**Kick-off memo: modular leg prostheses with knee joint**

Our clinics need a family of leg prostheses for three amputation levels: through the hip, above the knee and below the knee. Adults lose function when modules from different systems are mixed, so the three builds should share as much as is sensible. We expect 200 of each build a year. It is a premium product: function and safety come before cost.

**Wearer and loads**
- Body mass up to 100 kg.
- Design for 1,000 N down each leg, 150 N m of bending at knee and ankle, and 50 N m of twist. The legs will be tested to ISO 10328, level P5.
- Mass limits: 5.5 kg for the hip build, 3.5 kg above-knee, 2 kg below-knee.

**Function**
- Hip and knees bend at least 110°, for sitting and dressing.
- The hip wearer has no thigh muscle to control the leg. The toe must clear the floor in swing, and the knee must adapt to pace and stairs by itself. It runs 40 hours between charges, and stays safe to stand on when the battery is flat.
- The above-knee build needs no charging, and must not buckle when loaded straight.
- In both, a seated wearer can turn the lower leg by hand to any angle to put on a shoe. Locked again, it has no play.

**Fit**
- Each socket follows its wearer's own shape.
- The first hip wearer's knee centre is 490 mm above the floor. Length and alignment are set at the clinic with hand tools.
- Feet are size 26, for a 10 mm heel.
- Mate with clinic stock: the four-sided pyramid, 16 mm across, with its four-screw receiver; tubes of 30 and 34 mm; four-hole plates with M6 on a 36 mm square.

**Environment**
- Daily outdoor use, rain and sweat, −15 to 65 °C.

Processes and suppliers are open.

---

**What the loads ask for**

The 1,000 N along the leg is mild. The 150 N m of bending sizes nearly everything, and the 50 N m of twist sizes the turning joint. A 30 × 2 tube has a section modulus of 1,155 mm³, so 150 N m gives 130 MPa; a 34 × 2 tube gives 99 MPa. Both suit 7075 aluminium, which endures about 160 MPa in fatigue, sawn to each wearer's length.

**One skeleton, three legs**

I divide each leg at standard pyramids, so that a clinic can align or exchange a module with a hex key. One-piece legs would save connectors, but every change of length would mean a new leg.

An M8 set screw at 15 N m presses with about 9 kN (15 / (0.2 × 0.008)), and on a tilted pyramid its tip bears on an edge. Pyramids are therefore 420 stainless, toughened to 45 HRC. Each has an M20 × 1 stud, bonded and cross-pinned into an aluminium carrier, except on the two turning joints, where pyramid and rotor are one piece. Receivers are turned from the same steel.

**A hip that lifts the knee**

A single hinge on the socket is simplest, but the leg keeps its full length in swing. I use four pivots: two hinges behind and two ball joints in front. When the 111 mm rear link has swung 45°, the thigh has turned only about 28°. The knee then stands about 111 × (cos 28° − cos 45°) ≈ 20 mm higher than on a plain hinge at the same thigh angle. The lower hinge slopes, which also turns the leg outward by an estimated 7° in a step.

The joint sits on the front of the socket, so the thigh tube slants between two 30° adapters. Over the 96 mm between their centres the 30° bring the knee 48 mm back, and the alignment adds a little.

A small oil damper brakes the hip. Bore 14 and rod 6 leave 126 mm². A relief valve at 230 bar limits the pull to 2.9 kN, or about 41 N m at the 14 mm lever of heel strike. Two polyurethane rings start the swing. Links and body are milled 7075; the slim front link is stainless.

**Braking the hip wearer's knee**

A driven knee giving 150 N m at 3 rad/s needs 450 W, which 40 hours on a small battery rules out. Oil can brake without power, so motors only set valves.

The damper's upper pin gives a lever of 21.8 mm on the straight knee. The force is 150 / 0.0218 = 6.9 kN; on the 302 mm² between a 22 bore and a 10 rod that makes 228 bar. The relief valve opens at 230. At the outer wall, 2.5 mm thick beside the gland's seat, the hoop stress is 23 × 11.5 / 2.5 = 106 MPa, which 7075 bears.

Each direction has its own rotary valve. Oil pushes on the 6 mm spool with 650 N. On a plain collar of 3.75 mm mean radius, friction of 0.1 would ask 0.24 N m; the motor's peak is 0.05. A small thrust ball bearing brings that to about 0.005 N m, within the rated 0.02. At 700°/s a quarter turn takes 0.13 s.

The cell holds 3.6 × 2.6 = 9.4 Wh, or 47 hours at 0.2 W. Before it runs out, the controller sets high resistance and the valves stay there.

If the voltage failed suddenly, an open flexion valve would stay open and the wearer could fall. So a voltage watch on the servo board turns this valve to high resistance without the controller, as soon as the cell's line falls below 3.0 V. It draws on a 0.47 F capacitor behind a diode, which then still holds 2.7 V. Giving 0.6 A for 0.2 s, the capacitor falls by 0.6 × 0.2 / 0.47 = 0.26 V; the motor still makes about 470°/s, a quarter turn in 0.19 s. Without a stop the valve would turn past and open again, so a 1.5 mm pin in its retainer reaches into a sector of its stem and halts it at the closed quarter turn.

The frame has to enclose damper, cell and boards. Milling it from solid would turn most of a block into chips. I sand-cast it in A356 round one core, then ream both pivots in line. Beads inside the open rear edges stiffen it; I estimate less than 60 MPa.

**A knee that stands by geometry**

For the above-knee build, a single axis would need a lock or a brake in stance. Four parallel pins do without. On the straight knee the two link lines cross 18 mm behind the leg's axis and 59 mm above the top pin. So 1,000 N down the axis straightens the knee with 18 N m. A longer form of the hip's damper, with a coil spring inside, controls the swing. Head, links and frame are milled 7075 on hardened pins in PTFE-lined bushes.

**Turning the shin without play**

A plain locking pin needs clearance, which the wearer feels at every step. Mine has a wedge head of 4° a side, which a spring draws into slots of base and rotor. At 50 N m the force is 50 / 0.01225 = 4.1 kN on a rotor flank of 6.5 × 4 mm, about 160 MPa. Both sides are toughened 420, ground where they must fit. Pressing the button 7 mm frees it.

**Feet that bend**

A keel joins ankle and forefoot as a spring. With 1,000 N at its tip, 159 mm ahead of the upright's middle, a 32 × 8 section sees 159,000 / 341 = 466 MPa, about 480 with the bend's curvature, and 1,080 MPa at the 2,240 N proof load. Aluminium of this thickness would yield. Carbon laminate would be lighter, but asks for moulds and cured lay-ups for small numbers. I choose 42CrMo4, cut from plate, rolled, tapered to 4 mm at the toes and spring-tempered. A pressed EPDM cushion takes the heel strike over a 7075 sole leaf.

**Sockets for one body each**

No two shells are alike, so moulds don't pay. Hand lamination would be lighter, but needs a form of each stump. I sinter the shells in PA12 directly from the wearer's measured shape, and lead concentrated loads into metal. An angled plate reaches under the pelvic seat. In the shin socket, aluminium sleeves carry the bolts' preload from plate to plate, so the nylon can't creep under it. Linings and liners are moulded in stock sizes and stretch to fit.

**Leads, assembly and service**

Short plugged leads stay inside the knee, with a slack loop to the moving damper. The load gauge in the shin tube has a coiled lead that plugs into the tube clamp, so the tube can be changed with the knee closed. Both boards are varnished.

The dampers are built and filled first. The knee's damper is pinned to its head, and both go into the frame from behind before the shaft is pressed in. Hip, linkage knee, feet and sockets are separate groups. The clinic cuts the tubes, joins the groups from the foot up, aligns them and locks the set screws. Bearings, bushes, seals, check and relief valves, motors, cell and straps are bought.

**Check against the brief**

- **Knee bend, 110°:** met, 125° and 130°.
- **Hip bend, 110°:** about 130° by the layout. There is no separate flexion stop; the cover comes to rest on the socket. That contact is to be tested.
- **Toe clearance:** about 20 mm gained; to be tested in walking.
- **Self-adapting knee:** to be tested with wearers. The brake holds 150 N m from straight to about 50°, if the relief valve opens no lower than 230 bar. It falls to about 60 N m at 90° and to nothing at 108°, so it helps little at the end of sitting down. If that is too little for stairs, the damper's upper pin must move.
- **40 hours:** 47 by calculation for a new, warm cell; not shown for a cold or aged one, which must keep 85% of its charge. To be tested in the cold; if it keeps less, a larger cell must go in.
- **Flat battery:** to be tested; it relies on the controller acting in time. If the voltage fails suddenly, the voltage watch closes the flexion valve in about 0.2 s, and until then the knee can still give way. If that can make a wearer fall, the valve needs a closing spring.
- **Above-knee stance:** met for load down the axis, without charging; heel strike, where the load runs further back, is to be tested. Should it buckle there, the knee must be set further back.
- **Hand turning:** met, any angle. The wedge takes up the turning play, but the rotor's ring is drawn with 0.05 mm of end play, which rocks the foot by 0.05 / 36 × 540 ≈ 0.8 mm each way; it must be bonded in without any. Freedom from play is to be tested after wear.
- **Loads and ISO 10328 P5:** to be tested. The cast frame and the nylon shells in fatigue are my main doubts. Sand-cast A356 endures only about 60 MPa, so both must be worked out under the cyclic load before release.
- **Mass:** missed. By their volumes the three come to about 5.3, 3.6 and 2.2 kg, with steel keels and thick nylon shells; only the hip build keeps its limit. To be weighed. The other two must change their steel keels before release for carbon laminate, a fifth as heavy for the same volume. That would save about 0.2 and 0.3 kg, and leave 3.4 and 1.9 kg. The lay-up has to be worked out for the proof load, the moulds cost extra, and the changed builds are to be weighed again.
- **Fit and clinic stock:** met; the foot is 263 mm long on a 10 mm heel, the knee centre stands at 492 mm, and the tube is cut to trim it.
- **−15 to 65 °C, rain and sweat:** to be tested. Common 18650 cells are rated only to 60 °C, so one rated for 65 must be bought.
- **Cost:** not costed.

The model doesn't have the carbon keels yet. It draws both boards without their components.

design.py (build123d, millimetres) builds the pieces and their assembly, and ends with product, the parts list, where each made piece names the folder of its shop programs. Part 1 of 5:

FILE: design.py
"""Modular leg prostheses in three builds: hip, above-knee and below-knee.

Each leg has its own frame: z up the shin tube, the toes toward -y. Side profiles are lists of
(y, z, corner radius), turned profiles lists of (radius, z).
"""
import functools
import math

from build123d import *


# ---- Where the builds stand: x, turn of the leg
HIP_BUILD, THIGH_BUILD, SHIN_BUILD = (-250, -26), (375, -45), (911, -47)
# The hip build's alignment, forward and inward, at the set screws over the foot and over the rotation adapter: the waist stands ahead of the knee's axis and over the foot
ANKLE_SET, THIGH_SET = (2.5, 1.5), (3.5, 2.5)

# ---- Pelvic socket, from the underside of its seat. Rows: z, x0, x1, y0, y1, fullness
PELVIS_AT, PELVIS_MID, PELVIS_SEAM, LINING_SLIT = (31, -67, 807), 88, 1, 3
BACK_SEAM = 18  # here the lining is free, and is the wing's hinge; the back strap bears the pull
PELVIS_WALL, LINING_WALL, BOND_LINE = 5, 2, 0.1
PELVIS_ROWS = [(0, -21, 105, 28, 92, 2.8), (10, -36, 135, 14, 114, 2.5), (30, -54, 185, -2, 137, 2.3), (60, -66, 232, -17, 151, 2.3),
               (95, -66, 236, -32, 153, 2.3), (135, -58, 232, -44, 148, 2.3), (170, -42, 222, -44, 142, 2.3),
               (202, -28, 203, -38, 133, 2.3), (228, -36, 201, -38, 132, 2.3), (268, -50, 226, -48, 146, 2.3)]
SEAT_FLOOR, SEAT_SLOPE = (60, 16.5), 4  # the floor is solid up to here, round the anchor plate's arm
PELVIS_FLANK = 58  # where the trim of the front meets that of the back
SHELL_HEM = [(54, -10, 0), (52, 62, 60), (70, 101, 30), (88, 108, 0), (88, 135, 0), (200, 129, 200), (250, 108, 0), (250, -10, 0)]
LINING_FRONT_HEM = [(58, -10, 0), (62, 60, 60), (80, 95, 30), (115, 106, 6), (120, 123, 6), (198, 118, 70), (232, 66, 0), (250, 64, 0), (250, -10, 0)]
LINING_BACK_HEM = [(58, -10, 0), (60, 34, 30), (98, 84, 60), (250, 66, 0), (250, -10, 0)]
LINING_BRIM = [(-70, 217, 0), (80, 226, 20), (98, 235, 20), (190, 238, 40), (225, 264, 0), (225, 290, 0), (-70, 290, 0)]
BASKET_TOP, WING_TOP = 203, (224, 234)
WING_VENTS, VENT_D = [(157, 204), (162, 153)], 6
STRAP_THICK, RIVET_D, RIVET_GRIP, RIVET_SEAT = 4, 4, 6, 8
RIVET = [(0, -8.4), (3.5, -6, 0, 3.8), (2, -6), (2, 0), (3.5, 0), (0, 2.4, 0, 3.8)]
FRONT_STRAP = [(34, 148, 8), (62, 182, 5), (128, 202, 8), (172, 180, 9), (150, 149, 8), (100, 140, 20), (66, 120, 6)]
FRONT_RIVET, HOOK_RIVET = (48, 149), (158, 177)
HOOK_THICK, STRAP_END, FRONT_GAP = 2, 148, (12, 132)  # the strap's free end holds on a pad of hook tape; the gap behind it, so wide and from this height, lets it draw tight
BACK_STRAP, BACK_RIVETS = (43, 133, 145, 195, 10), [(58, 170), (118, 170)]
CREST_PAD, PAD_RIM = (-19, 62, 171, 211, 16), 5


# ---- Thigh socket, from its lower end; x runs across its widest side
THIGH_TURN, THIGH_WALL, INNER_WALL, NEST_GAP = 37, 3.5, 1.6, 0.25
THIGH_ROWS = [(0, -22, 26, -23, 23, 2), (12, -36, 28, -33, 33, 2), (26, -60, 32, -44, 44, 2), (50, -73, 39, -53, 53, 2.1), (100, -76, 49, -60, 60, 2.1),
              (160, -78, 58, -66, 66, 2.1), (200, -81, 72, -70, 70, 2.1), (240, -95, 85, -73, 73, 2.1), (285, -98, 89, -75, 75, 2.1),
              (345, -99, 93, -76, 76, 2.1), (412, -100, 107, -80, 80, 2.1)]
THIGH_BRIM = [(-115, 250, 0), (-90, 288, 20), (-35, 299, 80), (50, 346, 45), (120, 330, 0), (120, 430, 0), (-115, 430, 0)]
INNER_BRIM = [(-118, 253, 0), (-92, 292, 24), (-33, 305, 4), (-25, 343, 15), (76, 393, 25), (120, 380, 0), (120, 430, 0), (-115, 430, 0)]
INNER_FLOOR = 26
BRIM_WALL, BRIM_ROUND, RIM_ROUND, VALVE_GRIP = 4, 1.7, 1.4, 0.6  # the soft brim is thicker, and lies over the shell's rim, also at the seat
SEAT_CREASE, CREASE_DEPTH = [(-12, 312), (-40, 262, 90), (-86, 198), (-83, 198), (-37, 262, 90), (-9, 312)], 0.6  # where the seat flares out

# ---- Shin socket, from its lower end
SHIN_TURN, SHIN_WALL, LINER_WALL, SLEEVE_WALL, SLEEVE_GRIP = 28, 4, 2.6, 2, 0.8
SHIN_ROWS = [(0, -31.5, 31.5, -31.5, 31.5, 2), (20, -31.5, 31.5, -31.5, 31.5, 2), (45, -32, 32, -32, 32, 2), (62, -42, 36, -39, 39, 2), (85, -44, 40, -42, 42, 2),
             (125, -55, 43, -47, 47, 2), (160, -63, 47, -51, 51, 2), (185, -67, 44, -52, 52, 2), (222, -52, 44, -50, 50, 2),
             (260, -48, 51, -50, 50, 2), (330, -46, 67, -55, 55, 2)]
SHIN_BRIM = [(-90, 168, 0), (-40, 168, 15), (-25, 205, 18), (15, 205, 18), (28, 150, 12), (90, 150, 0), (90, 350, 0), (-90, 350, 0)]
SLEEVE_HEM, SLEEVE_TOP, SHIN_BEAD = (57, -5), (315, 10), (30.5, 2.5, 16)  # height and slope; the bead's two radii and its height
SLEEVE_CREASES, SLEEVE_CREASE = (144, 8, 6), (-36, 14, 2.5)  # over the kneecap: lowest, pitch, count; from, to, width
LINER_FLOOR, LINER_END, LINER_FLARE, LINER_TOP, LINER_GRIP = 72, (-3, 46), (205, 240), 300, 0.4  # above the brim it swells into the sleeve, which seals on it

# ---- Foot shell, size 26; one last for all three feet
# Rows from the toes round the heel: instep y, z, sole y, z, x0, x1, fullness above and below, widest line
FOOT_WALL, SOLE_Z = 2.4, 14  # a skin of tough rubber strips off its last
FOOT_ROWS = [(-174, 17, -174, 6, -14, 30, 2.5, 2.5, 0.5), (-163, 24, -163, 2, -32, 38, 2.6, 3.5, 0.55), (-140, 31, -138, 0, -44, 43, 2.6, 4, 0.58),
             (-112, 40, -102, 1, -43, 41, 2.3, 4, 0.66), (-84, 53, -60, 9, -39, 30, 2.2, 4.5, 0.7), (-62, 66, -10, 10, -34, 27, 2.2, 5.5, 0.7),
             (-52, 75, 36, 10, -33, 31, 2.1, 4.5, 0.72), (-47, 80, 64, 17, -32, 32, 2, 3.2, 0.72), (-44, 84, 65, 39, -31, 31, 2, 2.5, 0.62),
             (-41, 88, 52, 67, -30, 30, 2.1, 2.2, 0.52), (-39, 92, 46, 92, -30, 30, 2.3, 2.4, 0.5)]
TOES = [(27, -198, 27, 23), (1, -196, 18, 19), (-14, -191, 17, 18), (-26, -183, 16, 17), (-36, -171, 15, 16)]  # x, tip, width, height
FOOT_BEAD, SOCK_WALL, SOCK_TOP = [(-5, -0.8), (-3.5, 1.8), (-1.5, 2), (0, 1)], 0.6, 90  # bead: below the rim, proud of it
TOE_LENGTH, TOE_Z, TOE_ROOT = 56, 2, -170
TOE_ROWS = [(0, 0.3, 0.3, 0.52), (0.06, 0.72, 0.12, 0.7), (0.22, 1, 0, 0.86), (0.5, 1, 0.04, 1), (1, 0.6, 0.25, 0.9)]  # along, width, underside, top
NAIL = (9, 0.76, 14, 0.55, 5)  # behind the tip, share of the height, slope, share of the width, depth

# ---- Frame of the microprocessor knee, from the knee's axis
KNEE_Z, KNEE_RANGE = 492, 125
FRAME_WALL, COVER_WALL, COVER_GAP = 4, 2, 0.3
FRAME_ROWS = [(-236, -22, 22, -22, 22, 2), (-200, -23.5, 23.5, -24, 34, 2.5), (-155, -28, 28, -24, 49, 3.1), (-120, -29, 29, -24, 56, 3),
              (-87, -29, 29, -25, 60.5, 2.8), (-55, -29, 29, -26, 55, 2.8), (-26, -29, 29, -27, 46, 2.8), (2, -31, 31, -33, 42, 2.8), (26, -29, 29, -30, 40, 2.8)]

# ---- General. Sized for 1,000 N, 150 N m of bending at knee and ankle and 50 N m of twist
EDGE, LEAD_IN, THROUGH = 0.3, 0.5, 300
PITCH = {3: 0.5, 4: 0.7, 5: 0.8, 6: 1, 8: 1.25}
FINE, RELIEF = 1, 1.5  # pitch of the large threads, and their run-out
RUN, PRESS, LIGHT_PRESS, END_PLAY, FRAME_PLAY = 0.03, 0.04, 0.03, 0.1, 0.1
M3_DEPTH, M3_CLEAR, M3_HEAD = 6, 3.4, 6
SCREW_HEADS = {("cap", 3): (5.5, 3, 2.5), ("cap", 5): (8.5, 5, 4), ("cap", 8): (13, 8, 6), ("button", 2.2): (4, 1.6, 1.5), ("button", 4): (7.6, 2.2, 2.5),
               ("button", 5): (9.5, 2.75, 3), ("button", 6): (10.5, 3.3, 4), ("button", 8): (14, 4.4, 5), ("sunk", 4): (8.96, 0, 2.5), ("sunk", 6): (13.44, 0, 4),
               ("set", 8): (8, 0, 4)}  # across, high, key

# ---- Standard prosthetic pyramid, 16 across on a dome; z = 0 is the rim of the receiver that sits on it
DOME_R, DOME_CENTRE = 19, -12.67
PYRAMID_AF, PYRAMID_NECK, PYRAMID_TOP, PYRAMID_TAPER, PYRAMID_R, PYRAMID_ROOT = 16, 4.2, 15, 8, 10, 2
PYRAMID_BASE, DOME_D = 3.5, 31.5
# Each is toughened steel, screwed into its aluminium carrier on a timed thread with 100 N m, bonded and pinned
PYRAMID_THREAD, PYRAMID_STUD, PYRAMID_CORE, CROSS_PIN, CROSS_PIN_HOLE, CROSS_PIN_DEPTH = 20, 8, (13, -2), (3, 30), 3.1, 5


def on_sphere(radius, centre, r):
    """The point of a sphere's upper half at r from its axis."""
    return r, centre + math.sqrt(radius ** 2 - r ** 2)


PYRAMID_POST = [(*on_sphere(DOME_R, DOME_CENTRE, PYRAMID_R), 0, DOME_R), (PYRAMID_R, PYRAMID_TOP), (0, PYRAMID_TOP)]
STUD_END, PYRAMID_RELIEF, STUD_PILOT = -PYRAMID_BASE - PYRAMID_STUD, 9.3, 1  # the plain pilot lies where the tap's lead leaves no full thread
PYRAMID = [(0, PYRAMID_CORE[1]), (PYRAMID_CORE[0] / 2, PYRAMID_CORE[1]), (PYRAMID_CORE[0] / 2, STUD_END), (PYRAMID_RELIEF, STUD_END), (PYRAMID_RELIEF, STUD_END + STUD_PILOT),
           (PYRAMID_THREAD / 2, STUD_END + STUD_PILOT + 0.7), (PYRAMID_THREAD / 2, -PYRAMID_BASE - RELIEF), (PYRAMID_RELIEF, -PYRAMID_BASE - RELIEF), (PYRAMID_RELIEF, -PYRAMID_BASE),
           (DOME_D / 2, -PYRAMID_BASE), on_sphere(DOME_R, DOME_CENTRE, DOME_D / 2), *PYRAMID_POST]

# ---- Standard receivers: a conical seat and four M8 x 12 set screws, with room for 7 degrees of alignment each way
RECEIVER_R, RECEIVER_BORE, RECEIVER_DEPTH, SEAT_R, RECEIVER_FLAT = 18.5, 13, 16, 14.2, 17.6
SET_SCREW_D, SET_SCREW_TIP, SET_SCREW_LENGTH, SET_SCREW_Z = 8, 6.8, 12, 10.5
RECEIVER = [(RECEIVER_BORE, SEAT_R - RECEIVER_BORE), (SEAT_R, 0), (17, 0), (RECEIVER_R, 3), (RECEIVER_R, 14)]
TUBE_D, KNEE_TUBE_D, TUBE_WALL, TUBE_PLAY = 30, 34, 2, 0.1  # standard adult tubes
TUBE_SEAT_R, SLEEVE_R, NECK_R = (TUBE_D + TUBE_PLAY) / 2, 17, 16.2
TUBE_STOP, SHORT_RECEIVER_H, LONG_RECEIVER_H, CLAMP_ADAPTER_H, SHORT_CLAMP_ADAPTER_H, DOUBLE_H = 17, 28, 46, 48, 37, 42
LONG_RECEIVER = [*RECEIVER, (SLEEVE_R, TUBE_STOP), (SLEEVE_R, LONG_RECEIVER_H - 2), (16, LONG_RECEIVER_H), (TUBE_SEAT_R + EDGE, LONG_RECEIVER_H),
                 (TUBE_SEAT_R, LONG_RECEIVER_H - EDGE), (TUBE_SEAT_R, TUBE_STOP), (RECEIVER_BORE, TUBE_STOP)]
SPIGOT_STOP, SPIGOT_LENGTH, SHORT_SPIGOT_BORE = 20, 28, 11


def spigot(tube, stop, bore):
    """What is bonded into a tube that stands on a shoulder."""
    r, top = (tube - TUBE_PLAY) / 2 - TUBE_WALL - BOND_LINE, stop + SPIGOT_LENGTH
    return [(r, stop), (r, top - 1), (r - LEAD_IN, top), (bore, top)]


SPIGOT_RECEIVER = [*RECEIVER, (17.5, SPIGOT_STOP), *spigot(KNEE_TUBE_D, SPIGOT_STOP, RECEIVER_BORE)]
SHORT_RECEIVER = [*RECEIVER, (SLEEVE_R, TUBE_STOP), (SLEEVE_R, SHORT_RECEIVER_H - 2), (16, SHORT_RECEIVER_H), *spigot(TUBE_D, SHORT_RECEIVER_H, SHORT_SPIGOT_BORE),
                  (SHORT_SPIGOT_BORE, 24), (RECEIVER_BORE, 22)]
DOUBLE_RECEIVER = [*RECEIVER, (15, DOUBLE_H / 2, 10), *((r, DOUBLE_H - z) for r, z in RECEIVER[::-1])]
COLLAR_H, COLLAR_R, COLLAR_BORE, SLIT = 13, 19, 32.5, 2
EAR_HALF, EAR_END, EAR_ROOT, EAR_CORNER, PINCH_Y, PINCH_SEAT, PINCH_HEAD, PINCH_D = 10, 28.5, 4.5, 1.5, 22.5, 7, 9, 5
SLIT_LENGTH = 18


def clamp_neck(top, stop):
    """The thin end of a clamp adapter, which its collar squeezes, and the tube's bore down to its stop."""
    return [(SLEEVE_R, top - COLLAR_H), (NECK_R, top - COLLAR_H), (NECK_R, top - EDGE), (NECK_R - EDGE, top), (TUBE_SEAT_R + EDGE, top), (TUBE_SEAT_R, top - EDGE), (TUBE_SEAT_R, stop)]


CLAMP_ADAPTER, SHORT_CLAMP_ADAPTER = ([*RECEIVER, (SLEEVE_R, TUBE_STOP), *clamp_neck(h, TUBE_STOP), (RECEIVER_BORE, TUBE_STOP)] for h in (CLAMP_ADAPTER_H, SHORT_CLAMP_ADAPTER_H))
THIGH_LEAN, KINK, BALL_R, BALL_END, ANGLED_STOP, ANGLED_H, ANGLED_BORE, ANGLED_FLATS = 30, 9, 19, 16, 16, 39, 10, 11  # the standard 30 degree adapter, from the centre of its ball end
ANGLED_ADAPTER = [(ANGLED_BORE, -BALL_END), (on_sphere(BALL_R, 0, BALL_END)[1], -BALL_END), (BALL_R, 0, 0, BALL_R), (*on_sphere(BALL_R, 0, SLEEVE_R), 0, BALL_R),
                  *clamp_neck(ANGLED_H, ANGLED_STOP), (ANGLED_BORE, ANGLED_STOP)]

# ---- Rotation adapter
ROTATOR_H, ROTOR_SEAT, ROTOR_TOP, ROTATOR_TOP, ROTOR_R, ROTATOR_THREAD, ROTATOR_R = 35, 22.2, 28, 32, 18, 38, 21
ROTOR_NECK, SKIRT_R, SKIRT_H, GUIDE_R, HARD_PLAY = 15.5, 10, 4.2, 7, 0.1  # play between pieces that are hardened and not ground
HOUSING_SEAT_R, HOUSING_Z = 19.4, (14, 23)
ROTATOR_BASE = [*RECEIVER[:4], (HOUSING_SEAT_R, 13), (HOUSING_SEAT_R, HOUSING_Z[1]), (ROTATOR_R, HOUSING_Z[1]), (ROTATOR_R, ROTATOR_TOP - LEAD_IN), (ROTATOR_R - LEAD_IN, ROTATOR_TOP),
                (ROTATOR_THREAD / 2, ROTATOR_TOP), (ROTATOR_THREAD / 2, ROTOR_TOP - RELIEF), (ROTOR_R, ROTOR_TOP - RELIEF), (ROTOR_R, ROTOR_SEAT), (GUIDE_R, ROTOR_SEAT),
                (GUIDE_R, RECEIVER_DEPTH), (RECEIVER_BORE, RECEIVER_DEPTH)]
ROTOR = [(0, ROTOR_SEAT + SKIRT_H), (SKIRT_R, ROTOR_SEAT + SKIRT_H), (SKIRT_R, ROTOR_SEAT), (ROTOR_R - LEAD_IN, ROTOR_SEAT), (ROTOR_R - RUN / 2, ROTOR_SEAT + LEAD_IN),
         (ROTOR_R - RUN / 2, ROTOR_TOP), (ROTOR_NECK, ROTOR_TOP), on_sphere(DOME_R, DOME_CENTRE + ROTATOR_H, ROTOR_NECK),
         *((p[0], p[1] + ROTATOR_H, *p[2:]) for p in PYRAMID_POST)]
RETAINER, SPANNER_D, SPANNER_DEPTH, RETAINER_SPANNER = (31.2, ROTATOR_THREAD, ROTOR_TOP + 0.05, ROTATOR_TOP), 1.5, 2, 17  # the ring sets the end play, and is bonded there
LOCK_Z, LOCK_GUIDE, LOCK_TRAVEL, LOCK_SPRING_SEAT, BUTTON_FOOT = 20.5, 3.3, 7, 22.5, 36  # the lock's profiles run outward from the leg's axis
# The pin's head is a wedge, which the spring draws into slots of base and rotor until there is no play; 50 N m press its flanks with 160 MPa
LOCK_WEDGE, LOCK_HALF, LOCK_TAPER, LOCK_FLOOR, LOCK_SLOT, LOCK_CORNER = (9, 15.5), 4, 4, 18, (-15, 17.7), 1.6
LOCK_HEIGHTS = (LOCK_FLOOR + HARD_PLAY, ROTOR_SEAT + SKIRT_H - 2 * HARD_PLAY)
LOCK_PIN = [(0, LOCK_WEDGE[0]), (7.5, LOCK_WEDGE[0]), (7.5, LOCK_WEDGE[1]), (1.5, LOCK_WEDGE[1]), (1.5, 40.1), (1.1, 40.5), (0, 40.5)]
LOCK_NOSE = [(1.8, 17), (6, 17), (6, 24), (5.5, 38), (4.2, 38), (4.2, BUTTON_FOOT - LOCK_TRAVEL), (3.3, BUTTON_FOOT - LOCK_TRAVEL), (3.3, LOCK_SPRING_SEAT),
             (1.8, LOCK_SPRING_SEAT)]
LOCK_BUTTON = [(1.5, BUTTON_FOOT), (3.7, BUTTON_FOOT), (3.9, 36.2), (3.9, 45, 1.5), (0, 45), (0, 42.5), (1.25, 42.5), (1.25, 41.5), (1.5, 41.5)]
LOCK_SPRING = dict(wire=0.6, outer=6, active_coils=6.5, free_length=16, fitted_length=BUTTON_FOOT - LOCK_SPRING_SEAT)

# ---- Pivots: ground pins, pressed into their forks by a land at one end, with an M5 button screw in each end
PIN_D, PIN_LAND, PIN_THREAD, PIN_THREAD_DEPTH, SCREW_SEAT = 8, 4, 5, 9.5, 10
HIP_PIN, LINK_PIN, SHORT_PIN = 50, 46, 28  # the width that each spans
BUSH_D, SHORT_BUSH, LONG_BUSH, FLANGE_D, FLANGE = 10, 5.5, 9.5, 15, 1  # ISO 3547 flanged bushes, lined with PTFE; the bore is as pressed in
FORK_HALF, EYE_HALF, EYE_R = 18, 6, 9.5
HUB_HALF, SLOT_HALF = FORK_HALF - FLANGE - END_PLAY, EYE_HALF + FLANGE + END_PLAY
GE8, GE6 = (8, 16, 8, 5, 13), (6, 14, 6, 4, 10)  # ISO 12240-1 spherical plain bearings: bore, outside, widths of ball and ring, ball
BUMPER_D, BUMPER_H, BUMPER_ROOM, BUMPER_POCKET = 5, 4, 6, 3.4  # squeezed 15%, and then metal meets metal
ROUND, INSIDE = 2, 4.5  # edges of the links' flanks; corners that the cutter leaves

# ---- Hip, from its upper rear hinge
UPPER_BALL, LOWER_BALL, LOWER_HINGE = (-25, 3), (-49, -78), (-7, -111)  # the lower hinge turns one way up to 45 degrees of the thigh, well beyond a step
HINGE_SLOPE, HINGE_SKEW = 17.5, 17
HIP_RANGE = 130  # of the rear link; the thigh bends 130 degrees, and turns 7 outward in a step
MOUNT_FOOT, MOUNT_SLOPE = (14, 7), 65  # the socket's face
MOUNT_PLATE, MOUNT_THICK = (-15, 15, 0, 66, 8), 6
LINK_BOLT, PLATE_BOLT, MOUNT_DOWEL, BOLT_SEAT, BOLT_CLEAR, BOLT_HEAD = 32, 57, 16, 12, 9, 14
DOWEL_D, DOWEL_HOLE, DOWEL_DEPTH, EYE_DOWEL, SHORT_DOWEL, LONG_DOWEL = 6, 5.98, 7, 16, 14, 45
# The anchor plate is an angle: its upright lies against the hip plate, and its arm reaches under the seat, so that the wearer's weight bears on metal
ANCHOR_SLOPE, ANCHOR_THICK, ANCHOR_UPRIGHT, ANCHOR_CORNER = MOUNT_SLOPE - ANKLE_SET[0] - THIGH_SET[0], 11, 69, (0, 24)  # the corner: its height on the face, its radius
ANCHOR_ARM = [(9, -7.5, 6), (70, -7.5, 1.2), (70, -4.5, 1.2)]  # from the foot of the socket's face
ANCHOR_SCREWS, ANCHOR_SCREW_SEAT, ANCHOR_THREAD_DEPTH, ANCHOR_PLAY = (19, 44.5), 15.5, 8.6, 0.2
PAD_MARGIN, PAD_DEPTH, PAD_KEEL = 6, 36, [(0, 20, -2.5, 8), (8, 23, -10.3, 16), (36, 19, -10.3, 24)]  # the keel's rows: y, half width, underside, top
PAD_SWELL = (4, 16.5, 70)  # the wall swells inward behind the upright: x, depth, radius
WASHER = (8.4, 16, 0, 1.6)
UPPER_LINK_FRONT, UPPER_LINK_SEAT = [(-48, -18, 10), (-45, 12, 40), (-29, 43, 5)], [(48, 0), (-1.5, 8.5)]
UPPER_LINK_UNDER = [(19, -7, 6), (19, -22, 2), (7.5, -22, 3), (0, -11, 9), (-22, -11, 12), (-28, -18, 8)]
UPPER_LINK_TAPER = (3, 11, 50)  # from this height it narrows to this half width at that height
TAIL, TAIL_HALF, HIP_BUMPER = [(9.6, -22, 0), (19, -22, 2), (19, -11, 0), (9.6, -11, 0)], 25.5, (21, -16.5)
UPPER_SLOT_HALF, UPPER_SLOT_FLOOR = 8.5, -14
FRONT_LINK_HALF, FRONT_LINK_EYE, FRONT_LINK_WAIST, FRONT_LINK_EDGE = 6.5, 10.1, (4.2, 6.2), 1
FRONT_LINK_HOLLOWS, FRONT_LINK_FLARE = [(44, 60), (15, 10)], (60, 30)  # ahead and behind: height, radius
DAMPER_LUG_R, DAMPER_FORK = 7.5, [(11, -20), (7.2, 10)]  # the fork's two cuts: floor, lower end
UPPER_SPACER = [(4.05, GE8[2] / 2), (5, GE8[2] / 2), (5, FRONT_LINK_HALF + 0.9), (9.5, FRONT_LINK_HALF + 0.9), (9.5, UPPER_SLOT_HALF - END_PLAY / 2),
                (4.05, UPPER_SLOT_HALF - END_PLAY / 2)]  # its flange keeps the front link from spinning on its two balls
REAR_LINK_BACK = [(-16, -68, 60), (-9, -36, 60), (-9, 9, 8.9), (9, 9, 8.9), (9, -36, 60), (-2, -72, 60)]
OUTER_CHEEK = [(-2, -90, 30), (-6, -117, 9), (-26, -110, 9), (-16, -89, 12)]
INNER_CHEEK = [(-2, -90, 30), (13, -125, 9), (-9, -129, 9), (-16, -96, 30)]
BRIDGE, BRIDGE_FACE, BRIDGE_CORNER, BRIDGE_NOTCH = (-82, -66), -17, 3.2, (11, -10.5)  # the notch takes the damper's eye in sitting
# The damper runs from the body to a lug of the front link: its lever is 26 in standing, 14 at 30 degrees, and nil only in sitting
HIP_DAMPER_TOP, HIP_DAMPER_FOOT, ARM_STUD, BODY_STUD = (-26.5, -61), (-39.5, -136.5), (-26, -96), (-36, -69)
ARM_BACK = -21.5
ARM = [(-14, BRIDGE[1], 0), (BRIDGE_FACE, BRIDGE[1], 0), (-31.5, -100.5, 4.3), (ARM_BACK, -100.5, 1), (ARM_BACK, BRIDGE[0], 0), (-14, BRIDGE[0], 0)]
DAMPER_GAP, ARM_GAP, ARM_HALF = 4.5, 12.5, 15.5

# ---- Hip body and cover, from the lower hinge
BODY_HALF, BODY_INSIDE, POST_HALF, POST_SEAT, HIP_PYRAMID = 26, 22, 15, 13.5, (-18, -46.5)
BODY_FRONT = [(-43, 48, 7), (-54, 30, 30), (-54, -31, 22), (-35, HIP_PYRAMID[1], 0)]
BODY_BASE = [(-1, HIP_PYRAMID[1], 0), (12, -32, 14), (12, -19, 0)]
BODY_OUTER_CHEEK, BODY_INNER_CHEEK = [(-24, -19, 7), (-24, 48, 6)], [(-7, -19, 7), (-24, 24, 30), (-24, 48, 6)]
POST = [(12, -20, 0), (11.5, 12.5, 12), (-11, 12.5, 9.5), (-11, -20, 0)]
BODY_BELLY = 10
BODY_POCKET, DAMPER_POCKET = (-20, -11), (-36.2, -19.5)  # floor and back of each
BALL_GAP, BALL_BOSS = 9.5, (26, -35)  # bosses bear the lower ball's pin close to the link: underside, back
CHEEK_HOLES, CHEEK_HOLE = [(-44, -27), (-38.5, -33)], (4, 3)
HIP_COVER = [(-45.5, 49.6, 7), (-59, 29, 40), (-60, -33, 26), (-38, -50, 1), (-35.1, -46.6, 0), (-54.1, -31.1, 22), (-54.1, 30.1, 30), (-43.1, 48.1, 7), (-38, 48.1, 0), (-38, 49.6, 0)]
HIP_COVER_FACE = [(10, -47.5, 16), (25, -34, 24), (25, 22, 120), (21.5, 54, 7)]
HIP_COVER_CROWN, COVER_OVAL_DEPTH = [(-27, 0), (-27, -55), (27, -55, 0, 80), (27, 0)], 3.2
COVER_NOTCH, COVER_OVAL = (10, 30), (-21, 13, 8.5)
COVER_RECESS = (18.5, -17, 4, -55.8)  # for the damper's valve block: half width, from, to, floor
SNAP_HOLE, SNAP_HOLE_D, SNAP_LEG, SNAP_WIDTHS = (-41, 6), 5, (20.1, 21.8, -55, -39.4), (24, 3)  # a pin through each hole frees the cover
SNAP_BARB = [(21.8, -42.7), (22.6, -42.7), (22.6, -42), (21.8, -39.4)]
WEDGE_D, SPACER_WALL, SHIM = 14, 1, (6.1, 12, 3, 3.5)
STUD_PIN, STUD_NECK, SPRING_X, LOOP_WALL, LOOP_WIDTH = 5, 3, 18.4, 3, 3

# ---- Small hydraulic units of the hip and the linkage knee, from the lower eye
# Pairs of heights are the hip's and those of the knee's longer swing cylinder
SMALL_FEET, SMALL_TOPS, LOW_PORTS, FREE_PORTS, CROSS_HEIGHTS = (10, 7.5), (47.5, 72), (14, 29.5), (21.3, 43.1), (26, 39.5)
SMALL_HALF, SMALL_FLANK, SMALL_FACE, SMALL_NECK, SMALL_LUG, SMALL_EYE_R = 9.5, 15.5, -25, 5, 3, 9  # the gland's thread lies in the neck, above the plugs
SMALL_BLOCK = [(SMALL_FLANK, SMALL_FACE, 2), (SMALL_FLANK, -8, 2), (SMALL_HALF, -2, 8.5), (SMALL_HALF, SMALL_HALF, 6.5)]  # half of its plan
SMALL_EYE = [(SMALL_HALF, max(SMALL_FEET)), (-SMALL_HALF, max(SMALL_FEET)), (-SMALL_HALF, -9.8, 9.4), (SMALL_HALF, -9.8, 9.4)]
SMALL_BORE, BORE_FLOORS, SMALL_THREAD, SMALL_THREAD_DEPTH, SMALL_ROD_D = 14, [z + 2 for z in SMALL_FEET], 16, 4, 6
BORE_LEAD = 0.9  # a cone of 30 degrees leads each seal into its bore
NEEDLE_X, HIGH_PORT, PORT_D, PORT_DEPTH = 6.4, -11, 2, 23.5  # the high port is measured from the top
GALLERY, GALLERY_D, CROSS_WAY, CHECK_WAY, CHECK_GAP = (3.9, -15.3), 3.5, -12.7, (9.5, -10.2), 1.9  # each expander plug has half its diameter of metal all round
RELIEF_RIB = [(-16.5, SMALL_FACE, 2), (-16.5, -3, 1), (-SMALL_HALF, -3, 4.3), (-SMALL_HALF, SMALL_HALF, 6.5)]
DECK_CHAMFER = 0.8  # room for the front link's eye in sitting
SMALL_RELIEF, RELIEF_FEED = (-10, -8.7), -6  # the hip's relief valve limits the stance force to 2.9 kN, 41 N m at 30 degrees
SMALL_STORE, SMALL_FILL, SPONGE_D, SPONGES = (-5.3, -18.3), (10, 1, 8), 9, (22.5, 49.5)  # the accumulator; its plug's thread, pitch and length; its sponge
PORT_PLUG, GALLERY_PLUG, VALVE_PLUG = (3, 3.6), (4, 3.6), (5.5, 5)
ADJUSTER_THREAD, ADJUSTER_PITCH, ADJUSTER_THREAD_DEPTH, ADJUSTER_BORE, ADJUSTER_DEPTH = 6, 0.5, 4, 4.2, 11.5  # the seal passes the thread untouched
ADJUSTER = [(0, -12), (0.5, -12), (1.3, -10.5), (1.3, -8.6), (2.07, -8.6), (2.07, -7.7), (1.28, -7.7), (1.28, -6.2), (2.07, -6.2), (2.07, -3.4), (2.7, -3.4), (3, -3.1), (3, 0), (0, 0)]
DRIVER_SLOT, ADJUSTER_SEAL = (1, 1.2), -6.95
ROD_SHOULDERS, PISTON_HEIGHTS, SMALL_STUD, PISTON_SPANNER = (-40.3, -115.3), (8, 5), (5, 0.5, 4.3), 4.7  # the hip's piston keeps the free port covered at heel strike; stud: thread, pitch, root
SMALL_PISTON, SWING_PISTON = ([(SMALL_STUD[0] / 2, 0), (6.7, 0), ((SMALL_BORE - RUN) / 2, EDGE), ((SMALL_BORE - RUN) / 2, h), (SMALL_STUD[0] / 2, h)]
                              for h in PISTON_HEIGHTS)  # each passes a port, so it seals by its fit alone
SMALL_GLAND = [(3, -10), (6.7, -10), (6.97, -9.7), (6.97, -9.2), (5.78, -9.2), (5.78, -7.2), (6.97, -7.2), (6.97, -4), (8, -3), (8, 0), (3, 0), (3, -2.2), (4.2, -2.2), (4.2, -4.2), (3, -4.2)]
SMALL_GLAND_SEALS = (-8.2, -3.2)  # the bore's seal lies 0.8 beyond the cone
SWING_SPRING = dict(wire=1, outer=13.4, active_coils=12.5, free_length=92, fitted_length=46)  # 20 N, 0.45 N m on the straight knee; a step's stress range is 325 MPa

# ---- Microprocessor knee, from its axis
DAMPER_TOP, DAMPER_FOOT = (22, 10), (19, -169)
HEAD_HALF, HEAD_TOP, HEAD_NOSE, HEAD_NOSE_R, HEAD_CHIN, HEAD_SLOT_FLOOR = 20, 22, -26, 17, 5, 16
EYE_POCKET = (12, 1, 18.8, 3.2)  # for the damper's eye: floor, from, to, corner
HUB_R, HEAD_BACK, HEEL_SLOPE = 15, 32, math.radians(KNEE_RANGE - 90)  # the sloping underside lies flat on the frame's rib at full flexion
HEEL_START, CHIN_RELIEF = HUB_R * math.tan(HEEL_SLOPE / 2), ((-16.6, 8.6), 7)
KNEE_HEAD = [(HEAD_NOSE, HEAD_TOP, 0), (HEAD_NOSE, 10, 0), (-HUB_R, 10, INSIDE), (-HUB_R, -HUB_R, HUB_R - 0.1), (HEEL_START, -HUB_R, HUB_R - 0.1),
             (HEAD_BACK, (HEAD_BACK - HEEL_START) * math.tan(HEEL_SLOPE) - HUB_R, 9), (31, HEAD_TOP, 9)]
SHAFT_D, SHAFT_HALF, SHAFT_THREAD, SHAFT_THREAD_DEPTH, NEEDLE_D, NEEDLE_WIDTH = 14, 30, 6, 13.5, 20, 16
RACE_D, SHAFT_STEP, NEEDLE_BORE = 13.995, 13, 14.03  # the raceway is h5; both ends are pressed into the frame, the leading one by a step that passes the needles
MAGNET, THRUST_D, THRUST = (18, 26, 2.5), 30, 1
THRUST_WASHER = [(SHAFT_D / 2 + 0.1, 0), (THRUST_D / 2, 0), (THRUST_D / 2, THRUST), (SHAFT_D / 2 + 0.1, THRUST)]
BOSS_D, BOSS_FACE = 34, HEAD_HALF + THRUST + END_PLAY + FRAME_PLAY
SHAFT_END, RACE_HALF = SHAFT_HALF - END_PLAY / 2, HEAD_HALF + THRUST  # the shaft is short of the seats, so that the caps nip the frame
SHAFT_LANDS = [(SHAFT_STEP + LIGHT_PRESS, -SHAFT_END, -RACE_HALF), (RACE_D, -RACE_HALF, BOSS_FACE), (SHAFT_D + LIGHT_PRESS, BOSS_FACE, SHAFT_END)]
AXLE_CAP = [(3.3, 0), (16.5, 0), (16.5, 2, 1), (11, 4.5, 6), (6.72, 4.5), (3.3, 1.08)]
CAST_STOCK = 1.5
FRAME_SEAM = [(38, -60, 0), (38, -120, 60), (33, -160, 60), (23, -214, 8.5), (70, -214, 0), (70, -60, 0)]
FRAME_BACK = [(10, 40, 0), (10, 12, 0), (17.5, 4, 12), (12, -26, 25), (38 + CAST_STOCK, -74, 0), *((y + CAST_STOCK, z + CAST_STOCK, r) for y, z, r in FRAME_SEAM[1:5]), (70, 40, 0)]
COVER_TOP = -74.5
LEDGE, STOP_PAD, STOP_TOP, KNEE_BUMPER = (-16.5, -23, 7.5), (-11, 11, -24.8, -16.5, 4), 9.4, (6.8, -20.6)  # ledge: back, underside and top
# A bead inside each cheek's open rear edge keeps the casting under 60 MPa at 150 N m of bending or 50 N m of twist
FRAME_BEAD = [(-20, 0, 0), (-20, -30, 0), (0, -40, 10), (20, -86, 0), (-20, -86, 0), (-20, -187.5, 0), (60, -187.5, 0), (60, 0, 0)]
BEAD_FACE = [(19.5, -190, 0), (21.5, -148, 150), (21.5, -125, 80), (25.5, -86, 60), (22, -45, 150), (22, 1, 0)]
FLEXION_RIB, RIB_BACK, HEAD_ROOMS, HEAD_ROOM_CORNER = (-23, -16), -16.5, [(-HUB_R, -25), (-16.3, -15)], 8  # floor and lower end of each cut
FOOT_BOSS_D, FOOT_SEAT_D, FOOT_CORNER, FOOT_SKIRT = 16, 11, 6, [(0, 14), (6, 14), (16, 24), (0, 24)]  # the bosses stand on the tube clamp, and flare into the cheeks
COVER_SCREWS, COVER_BOSS_D, COVER_CLAMP, LUG_LENGTH, SPOT_FACE = [(19.5, 38, -79), (12, 29.5, -176)], 8, 4, 10, 10  # x, y of the joint face, z
CLAMP_Z, CLAMP_BORE, CLAMP_LIP, CLAMP_EARS = (-236, -186), KNEE_TUBE_D + TUBE_PLAY / 2, 2, 14
CLAMP_BAND, CLAMP_ROOM, CROSS_SLIT = 17, (39, 20), (32, 5, 7.5)  # only the closed ring is bonded; the slit band at its mouth stands free; cross slit: saw, its x and y
CELL, CELL_AT = (18.6, 69), (-9.5, -184.9)
SADDLE_WALL, SADDLE_LIP, SADDLE_GRIP, SADDLE_H, CELL_PAD = 1.3, 4, 0.2, 60, (-19.8, 5, -178, -124)  # its pad in the frame: face, half width, from, to
CLAMP_WAY = 12.5  # half the channel for the tube clamp's ears
MAIN_BOARD, MAIN_BOARD_AT, RAIL, HOLDER_Y = (56, 34, 1.6), (-20, 17, -114.5), (2.5, 1.2, 16.5), (-3, 28)  # rail: height, lip, reach toward the middle
BOARD_PLAY, BOARD_FINGER, BOARD_ROOF = 0.3, (-20, -17, -134, -128), (-14.6, 1.5)
PLUGS, SERVO_PLUG, MOTOR_PLUG = dict(angle=21, beeper=13.5, vibrator=6.5, battery=-1, gauge=-9, charger=20, servo=7), 7, -7  # along their boards
GAUGE, GAUGE_Z = (12, 15, 0.6), 55  # on the front wall inside the tube, where it reads the load on the forefoot
# The gauge's coiled lead is plugged into the clamp's floor before the tube goes in; push-pull connectors of size 00
JACK_AT, JACK_THREAD, JACK_PITCH, JACK_NUT, CLAMP_DRAIN = (-9, 4), 7, 0.5, (9, 2), ((9, 4), 3)
GAUGE_SOCKET = [(0, -13.5), (2.5, -13.5), (2.5, -7.5), (JACK_THREAD / 2, -7.5), (JACK_THREAD / 2, 0), (4, 0), (4, 1), (2.5, 1), (2.5, -3), (2.9, -3), (2.9, -5), (2.5, -5), (2.5, -7), (0, -7)]
GAUGE_PLUG = [(0, -7), (2.48, -7), (2.48, -5), (2.85, -3), (2.48, -3), (2.48, 1), (3.2, 1), (3.2, 17), (2, 21.5), (0, 21.5)]
ANGLE_SENSOR, ANGLE_SENSOR_AT = (3, 8, 8), (-23.6, 0, -13)
SOUNDER_WALL, BEEPER, BEEPER_AT, VIBRATOR, VIBRATOR_AT = 21, (12, 4), (18, -100), (10, 3), (18, -122)
SOCKET_Z, SOCKET_FACE, SOCKET_THREAD, SOCKET_LENGTH, SOCKET_WELL, SOCKET_WALL = -92, 56, 8, 8, 14, 5
SOCKET_NUT = (10, 2)
CHARGING_SOCKET = [(0, -SOCKET_LENGTH), (4, -SOCKET_LENGTH), (4, 0), (5, 0), (5, 1.5), (1.8, 1.5), (1.8, -6), (0, -6)]
SOCKET_FLAP = [(0, -2), (1.9, -2, 0.5), (1.9, 1.5), (6.5, 1.5), (6.5, 4, 1), (0, 4)]

# ---- Its damper, from the lower pin
BLOCK, BLOCK_Z, VALVE_BLOCK_TOP = (-14, 15, -14, 24, 6), (59, 135), 127
BLOCK_STEP, BLOCK_CHAMFER = 23, 2  # room for the rotation adapter at full flexion
BULGE_HALF, BULGE_Z, STORE, STORE_END = 16, (96.5, 113.5), (25.5, 105), -14  # the accumulator lies across the valve block
BULGE = [p for s, x in ((1, BLOCK[1]), (-1, BLOCK[0])) for p in [(x, 6), (x, 11, 8.5), (s * BULGE_HALF, 16, 3), (s * BULGE_HALF, 35, 1)][::s]]
KNEE_FILL, KNEE_FILL_DEPTH, KNEE_SPONGE = (12, 1, 8), 9.5, (11, 22)  # its plug's thread, pitch and length; the thread is parallel, and doesn't spread the wall
BORE, GLAND_SEAT, BORE_THREAD, BORE_THREAD_DEPTHS, SEAT_DEPTHS, ROD_D = 22, 23, 25, (12.5, 5.5), (18, 14.6), 10  # the upper ports open in the seat, clear of the piston's seal
VALVE_AT, VALVE_D, VALVE_GALLERY, PORT_Z, KNEE_PORT_D, CHECK_VALVE = (8, 17), 6, (83, 100), (78.5, 122), 3, (5.5, 7.3)
RELIEF_Y, RELIEF_TOP, RELIEF_WAY = 18, 87.7, 89.5
PISTON_Z, PISTON_H, LOWER_GLAND_Z = 113, 8, 66
OIL_BAR = 230  # 150 N m on the straight knee; the relief valve opens there
ROD_SEAL, PISTON_SEAL, WIPER = (10, 14.9, -6.9, -4.7), (17.1, 22, 2.9, 5.1), (10, 14, -2.8, -0.8)  # ISO 7425 grooves for PTFE seals: bore, outside, from, to
SEAL_SQUEEZE = 0.35  # of the O-ring behind each PTFE ring; it is drawn free, into its groove's floor
GLAND = [(5, -11), (11, -11), (11.47, -10.5), (11.47, -10.2), (10.28, -10.2), (10.28, -8.2), (11.47, -8.2), (11.47, -5), (12.5, -4), (12.5, 0), (5.3, 0), (5, -0.3),
         *(p for _, d, z0, z1 in (WIPER, ROD_SEAL) for p in ((5, z1), (d / 2, z1), (d / 2, z0), (5, z0)))]
GLAND_SEAL, GLAND_SPANNER, PILOT_D, PILOT = -9.2, 9.5, 6, 11  # the rod's pilot centres both the piston and the tail rod
PISTON = [(PILOT_D / 2, 0), (10.5, 0), (10.97, 0.8), (10.97, PISTON_SEAL[2]), *((PISTON_SEAL[0] / 2, z) for z in PISTON_SEAL[2:]), (10.97, PISTON_SEAL[3]),
          (10.97, PISTON_H - 0.8), (10.5, PISTON_H), (PILOT_D / 2, PISTON_H)]
DAMPER_LENGTH = math.dist(DAMPER_TOP, DAMPER_FOOT)
ROD_R, PILOT_R, ROD_SHOULDER, ROD_STUD = (ROD_D - RUN) / 2, (PILOT_D - RUN / 2) / 2, PISTON_Z + PISTON_H - DAMPER_LENGTH, 21
PISTON_ROD = [(0, ROD_SHOULDER - ROD_STUD), (2, ROD_SHOULDER - ROD_STUD), (2.5, ROD_SHOULDER - ROD_STUD + LEAD_IN), (2.5, ROD_SHOULDER - PILOT - LEAD_IN), (PILOT_R, ROD_SHOULDER - PILOT),
              (PILOT_R, ROD_SHOULDER), (ROD_R - EDGE, ROD_SHOULDER), (ROD_R, ROD_SHOULDER + 1),
              (ROD_R, -on_sphere(EYE_R, 0, ROD_R)[1]), (EYE_R, 0, 0, EYE_R), (*on_sphere(EYE_R, 0, 3), 0, EYE_R), (0, on_sphere(EYE_R, 0, 3)[1])]
TAIL_LENGTH, TAIL_SPANNER, TAIL_HOLE = 49.5, (3.2, 2), (-5, -14, -16)  # depths of its pilot bore, thread and core hole
TAIL_ROD = [(0, -TAIL_LENGTH), (8.2, -TAIL_LENGTH), (8.2, -48), (ROD_R, -48), (ROD_R, -1), (ROD_R - EDGE, 0), (PILOT_D / 2, 0), (PILOT_D / 2, TAIL_HOLE[0]),
            (2.5, TAIL_HOLE[0]), (2.5, TAIL_HOLE[1]), (2.1, TAIL_HOLE[1]), (2.1, TAIL_HOLE[2]), (0, TAIL_HOLE[2])]
SPRING_SEAT, SPRING_ROOM, HOUSING_R = 10, 17, 9.9
SPRING_HOUSING = [(0, -on_sphere(HOUSING_R, 0, 3)[1]), (3, -on_sphere(HOUSING_R, 0, 3)[1]), (HOUSING_R, 0, 0, HOUSING_R), (HOUSING_R, 59.5), (11.8, 59.5), (12.5, 60.2),
                  (12.5, 65.3), (11.8, LOWER_GLAND_Z), (SPRING_ROOM / 2, LOWER_GLAND_Z), (SPRING_ROOM / 2, SPRING_SEAT), (0, SPRING_SEAT)]
HOUSING_FLAT = 8.6
KNEE_SPRING = dict(wire=1.2, outer=16.6, active_coils=10.25, free_length=94, fitted_length=PISTON_Z - TAIL_LENGTH - SPRING_SEAT)  # 23 N, 0.5 N m on the straight knee; a step's stress range is 350 MPa
SPOOL_PLAY, SPOOL_BEARING, COLLAR_ROOM = 0.02, (5, 10, 4), (10.1, 5.7)  # a thrust bearing takes the oil's 650 N on each spool
VALVE_R, STEM_R, VALVE_SEAL_Z, BALANCE_GROOVE = (VALVE_D - SPOOL_PLAY) / 2, (SPOOL_BEARING[0] - RUN) / 2, 69, (76.3, 77.3)  # the groove joins the opposed ports
COLLAR_Z = BLOCK_Z[0] + SPOOL_BEARING[2] + END_PLAY / 2
# What leaks along either spool runs through a cross way to the flexion spool's core, which never bears pressure; so neither does a spool's seal
DRAIN_GROOVE, DRAIN_D, DRAIN_WAY = (71.8, 73.3), 1, 2
DRAIN_MOUTH = (BLOCK[1], VALVE_AT[1], sum(DRAIN_GROOVE) / 2)
VALVE = [(0, 48), (STEM_R, 48), (STEM_R, COLLAR_Z), (4.5, COLLAR_Z), (4.5, 64.5), (VALVE_R, 64.5),
         *(p for r, (z0, z1) in ((2.15, (VALVE_SEAL_Z - 0.75, VALVE_SEAL_Z + 0.75)), (2.6, DRAIN_GROOVE), (2.6, BALANCE_GROOVE)) for p in ((VALVE_R, z0), (r, z0), (r, z1), (VALVE_R, z1))),
         (VALVE_R, 82), (2.7, 82.7), (1.5, 82.7), (1.5, 71.5), (0, 71.5)]
VALVE_PORT, VALVE_PORT_Z, VALVE_SLOT, VALVE_MAGNET = 2, 79, (1.5, 3), (5, 9, 50, 53)
MOTOR_D, MOTOR_Z, MOTOR_SHAFT, MOTOR_BEARING, MOTOR_TANG, TANG = 8, (25, 45), 3, 41, (45.1, 46.9), 1.4
# An Oldham coupler floats between the motor's tang and the spool's slot, which cross; it takes 0.3 of offset either way
COUPLER = [(0, 45.2), (3, 45.2), (3, VALVE[0][1] - END_PLAY), (2.2, VALVE[0][1] - END_PLAY), (2.2, 50.8), (0, 50.8)]
SERVO_CASE, SERVO_Z, COUPLING_ROOM, SERVO_SCREW = (-14, 14, 10.5, 23, 2), (18, 55), (9.6, 47.9), (17, 48)
RETAINER_POST, RETAINER_HOLES = 4.6, (3.2, 5.5)  # the screw clamps the retainer through its post, not through the case
# A pin in the retainer halts the flexion spool at the closed quarter turn: its size, hole, and tip (from the spool's axis, height); the sector in the stem: core radius, from, to
VALVE_STOP, VALVE_STOP_HOLE, VALVE_STOP_AT, STOP_SECTOR = (1.5, 4), 1.49, (1.6, 57), (1.5, 56, 58)
SERVO_BOARD, SERVO_BOARD_Z, SERVO_BOARD_SCREWS, BOARD_HOLE, BOARD_PILOT = (26, 36, 1), 36.5, (8, 21.5), 2.4, (1.7, 7)
LEAD_HOLE, PORT_END = 2.5, 4

# ---- Linkage knee, from the height of its top pin
LINKAGE_Z, LINKAGE_RANGE = 546, 112.5  # of the front link; the shin bends 130 degrees
TOP_FRONT, TOP_REAR, LOW_FRONT, LOW_REAR = (6, 0), (21, -13), (-14, -94), (24, -97)
LUG, LUG_FOOT = (31, -4), (0, -177)  # the damper runs from head to frame: its lever is 23 on the straight knee, 11 at 65 degrees, and nil only at 109
TONGUE_HALF, REAR_SWING = 8.5, 135  # the rear link straddles the head's tongue, and turns so far on it until its back lies on the head's shoulders
REAR_INSIDE, LUG_SLOT = TONGUE_HALF + FLANGE + END_PLAY, (SHIM[3] + END_PLAY / 2, 21)  # the slot's half width and floor
LINKAGE_HALF, LINKAGE_TOP, LINKAGE_BOTTOM = LINK_PIN / 2, 20, -198.5
LINKAGE_HEAD = [(-12.4, LINKAGE_TOP, 0), (-12.4, 4, 4), (-1, -9, 12), (21, -24.5, 8), (40.5, -4, 6.5), (21, LINKAGE_TOP, 3)]
HEAD_FLANK = [(12, -30, 0), (12, -10.9, 6.5)]  # the front of the room for the rear link's cheeks
FRONT_LINK_FACE, FRONT_CHEEK = [(-20, 18, 2), (-26, -8, 60)], [(-26, -77, 2), (3, -75, 10), (9, -30, 60), (19, 9, 10)]
FRONT_HUB = [(-26, -60, 0), (-26, -76, 0), (-23, -82, 8.5), (-23, -103, 8.9), (-5, -103, 8.9), (-5, -83, 8.5), (3, -75, 10), (5, -60, 0)]

WEB_FLOORS, WEB_FOOT, WEB_STEP, ROD_WAY = (-22, -13), -66, 6, (5, -2)  # the way for the damper's rod: half width, floor
LINKAGE_BUMPER = (12, 14)
REAR_BACK = [(36, -48, 70), (28, -5, 7.5)]
LINKAGE_REAR = [(13, -5, 7.5), (14, -24, 30), (23, -52, 50), (14, -105, 8), (32, -105, 8), *REAR_BACK]
REAR_WEB, REAR_HOLES, REAR_HOLE_D = (28, -88, -42), (-51, -65, -79), 10  # the rod passes ahead of the web: its face, from, to
LINKAGE_FRAME = [(-26, -84, 8), (-26, -136, 150), (-16, LINKAGE_BOTTOM, 0), (17, LINKAGE_BOTTOM, 0), (28, -150, 120), (35, -86, 9)]
FRAME_WINDOWS = [[(0, -134, 7), (9, -122, 8)], [(0, -158, 5), (4, -150, 5.5)]]
FRAME_FLOOR = -187.5
UPPER_COVER = [(-78.5, -22, 22, -32, -8, 3), (-50, -22, 22, -32.5, -8, 3), (-22, -21, 21, -32, -8, 3), (2, -19, 19, -29, -6, 3), (19, -12, 12, -23, -8, 2.6)]
COVER_SEAM = (-33.5, -32.5)
KNEE_BAND = [(-103.5, -22, 22, -32, -12, 3.6), (-92, -22, 22, -32.5, -12, 3.6), (-83, -22, 22, -32, -12, 3.6)]
BAND_DIMPLES, BAND_DIMPLE = (6, 5.5, 5, 3), (2.5, -29.5, -93)  # pitches and counts; diameter, floor, height of the middle row
LOWER_COVER = [(-188, -6, 6, -19.5, -8, 2.2), (-176, -15, 15, -23.5, -4, 2.6), (-150, -20, 20, -29, -6, 3), (-125, -22, 22, -31.5, -8, 3), (-104, -22, 22, -32, -8, 3)]

# ---- Socket fittings
ANCHOR_FLANGE, ANCHOR_R, ANCHOR_RIM, CAP_THICK = 3, 17, 23, 5  # flange and cap grip the socket's floor
ANCHOR_H = ANCHOR_FLANGE + INNER_FLOOR - CAP_THICK
STUD_D, STUD_ROOT, STUD_LENGTH, STUD_HOLE = 10, 8.6, 10, 11
SOCKET_ANCHOR = [(0, ANCHOR_H), (ANCHOR_R - 1, ANCHOR_H), (ANCHOR_R, ANCHOR_H - 1), (ANCHOR_R, 15), (15.5, 15), (15.5, 12), (ANCHOR_R, 12), (ANCHOR_R, ANCHOR_FLANGE),
                 (ANCHOR_RIM, ANCHOR_FLANGE), (ANCHOR_RIM, 2), (ANCHOR_RIM - 2, 0), (0, 0)]  # from the foot of its pyramid, into the socket
ANCHOR_BLANK, ANCHOR_END = [(r, -PYRAMID_BASE - z) for r, z in SOCKET_ANCHOR], -PYRAMID_BASE - ANCHOR_H
ANCHOR_CAP = [(0, -STUD_LENGTH), (STUD_ROOT / 2, -STUD_LENGTH), (STUD_D / 2, 0.7 - STUD_LENGTH), (STUD_D / 2, -RELIEF), (STUD_ROOT / 2, -RELIEF), (STUD_ROOT / 2, 0),
              (ANCHOR_RIM, 0), (ANCHOR_RIM, CAP_THICK), (0, CAP_THICK)]
CAP_SPANNER = (15, 4)
AIR_VALVE_AT, AIR_VALVE_DIP, AIR_SEAT, AIR_NOSE, AIR_BOSS = (-70, 0, 34), 35, 16, 10, 32
AIR_VALVE = [(1.5, -11), (AIR_NOSE / 2 - 0.1, -11), (AIR_NOSE / 2 - 0.1, -4), (AIR_SEAT / 2, -4), (AIR_SEAT / 2, 0), (13, 0), (13, 3), (15.5, 3), (15.5, 9, 1.5), (7, 9), (7, 12, 1.5), (0, 12), (0, 0), (1.5, 0)]
AIR_FLUTES = (8, 17, 4, 3)  # round its cap: count, circle, radius, lower end
PLATE_HALF, PLATE_CORNER, PLATE_THICK, PLATE_HOLES = 25, 7, 8, 36  # standard four-hole pattern: M6 on a 36 square
M6_CLEAR, M6_SINK = 6.6, 13.44
SHIN_FOOT, SHIN_FLOOR, SHIN_CORE = 14, 64, 34  # the bolts pass through the shell's foot into a plate bonded in its floor
BACKING_HALF, BACKING_CORNER, BACKING_THICK, BACKING_POCKET, END_PAD = 23, 5, 11, (36, 8), (65, 20)
SCREW_SLEEVE = (6.4, 9, 0, SHIN_FLOOR - BACKING_THICK)  # bonded sleeves take the screws' preload from plate to plate, so that no nylon is clamped
VENT_R, VENT_Z, VENT_BORE, VENT_SEAT = 25.5, 38, 3, 27.5  # the air's way out, at the back
EXPULSION_VALVE = [(1.5, 0), (5, 0), (5, 5, 1), (0, 5), (0, 3), (1.5, 3)]

# ---- Feet; here the keels are spring-tempered steel and the others 7075
HIP_FOOT_Z, THIGH_FOOT_Z, SHIN_FOOT_Z = 152, 110, 145  # rims of the receivers
SOLE_THICK, KEEL_THICK, FRONT_LEAF_THICK = 5, 8, 4
# The keels taper to the toes, for an even 480 MPa under 1,000 N at the ball, and 1,080 at the 2,240 N proof load of ISO 10328 P5
TOE_THICK, KEEL_TAPER, LOW_KEEL_TAPER = 4, 2.8, 90  # the tall keel's in degrees, the low one's as a length
SOLE_SWELL, SWELL_SPAN, SWELL_BLEND = 7, (-75, -18, 31, 43), 20  # the sole leaf is thicker under the cushion: 120 MPa at heel strike
TOE_SCREWS, M4_CLEAR = [(-8, -130), (8, -130)], 4.5
SOLE_LEAF = [(-18, 52, 16), (-18, -40, 200), (-27, -150, 14), (27, -150, 14), (18, -40, 200), (18, 52, 16)]
KEEL_HALF, KEEL_TIP, KEEL_KNEE, KEEL_BEND, KEEL_SLOPE, KEEL_FACE, KEEL_TOP = 16, -138, -104, 64, 9, 17, 136
LOW_KEEL_HALF, LOW_KEEL_SLOPE, LOW_KEEL_END = 14, 20, 33
KEEL_BOLTS, LOW_KEEL_BOLTS, KEEL_THREAD_DEPTH = (126, 111), (118, 134), 14  # heights; distances up the low keel: well away from where it bends most
ADAPTER_HALF, ADAPTER_FOOT, ADAPTER_CORNER, ADAPTER_HEEL = 18, 93, 2.5, 7
LOW_ADAPTER, LOW_ADAPTER_SEAT = [(31, 88, 12), (18, THIGH_FOOT_Z - PYRAMID_BASE, 0), (-19, THIGH_FOOT_Z - PYRAMID_BASE, 0)], (94, 145)
TALL_ADAPTER = [(-19, HIP_FOOT_Z - PYRAMID_BASE, 0), (-19, 138, 8), (-9, 116, 30), (-9, ADAPTER_FOOT, 4), (KEEL_FACE, ADAPTER_FOOT, ADAPTER_HEEL), (KEEL_FACE, HIP_FOOT_Z - PYRAMID_BASE, 0)]
WEDGE_LEAN, WEDGE_NOSE = 12, -16.5
FRONT_LEAF_HALF, FRONT_LEAF_BEND, FRONT_LEAF_TIP, FRONT_LEAF_BOLT = 12, 36, -62, 26  # the bolt's distance from the top
KEEL_RISE = 12  # the front leaf lies so far over the keel's underside: it is free in walking, and only helps in a stumble
FRONT_LEAF_THREAD_DEPTH, SOLE_LANDS, SOLE_SEAT = 9.5, [(-145, -132, 29), (18, 42, 21)], 4  # lands: from, to, half width
HEEL_CATCH = (12, 7, 2.8)  # half width, hook, thickness
CUSHION, LOW_CUSHION, CUSHION_HALF, CUSHION_TOP = (-12, 20), (-16, 30), 12.5, 66  # solid rubber, 65 Shore A: it bears the heel strike at about 180 N/mm, and spares the sole leaf

# ---- Tubes, cut to the wearer
THIGH_TUBE = 64
KNEE_TUBE = KNEE_Z + CLAMP_Z[1] - CLAMP_LIP - HIP_FOOT_Z - SPIGOT_STOP
LONG_TUBE = LINKAGE_Z + LINKAGE_BOTTOM - PYRAMID_BASE - THIGH_FOOT_Z - 2 * TUBE_STOP
SHORT_TUBE = 91

# ======================================================================== shared features
CUT = Mode.SUBTRACT


def sin(angle):
    return math.sin(math.radians(angle))


def cos(angle):
    return math.cos(math.radians(angle))


def tan(angle):
    return math.tan(math.radians(angle))


def side(x):
    """The plane of a side profile (y, z) at x."""
    return Plane.YZ.offset(x)


def front(y):
    """The plane of a front profile (x, z) at y; it looks toward the toes."""
    return Plane.XZ.offset(-y)


def toward(at, way):
    """A place whose z points along way."""
    return Location(Plane(origin=at, z_dir=way))
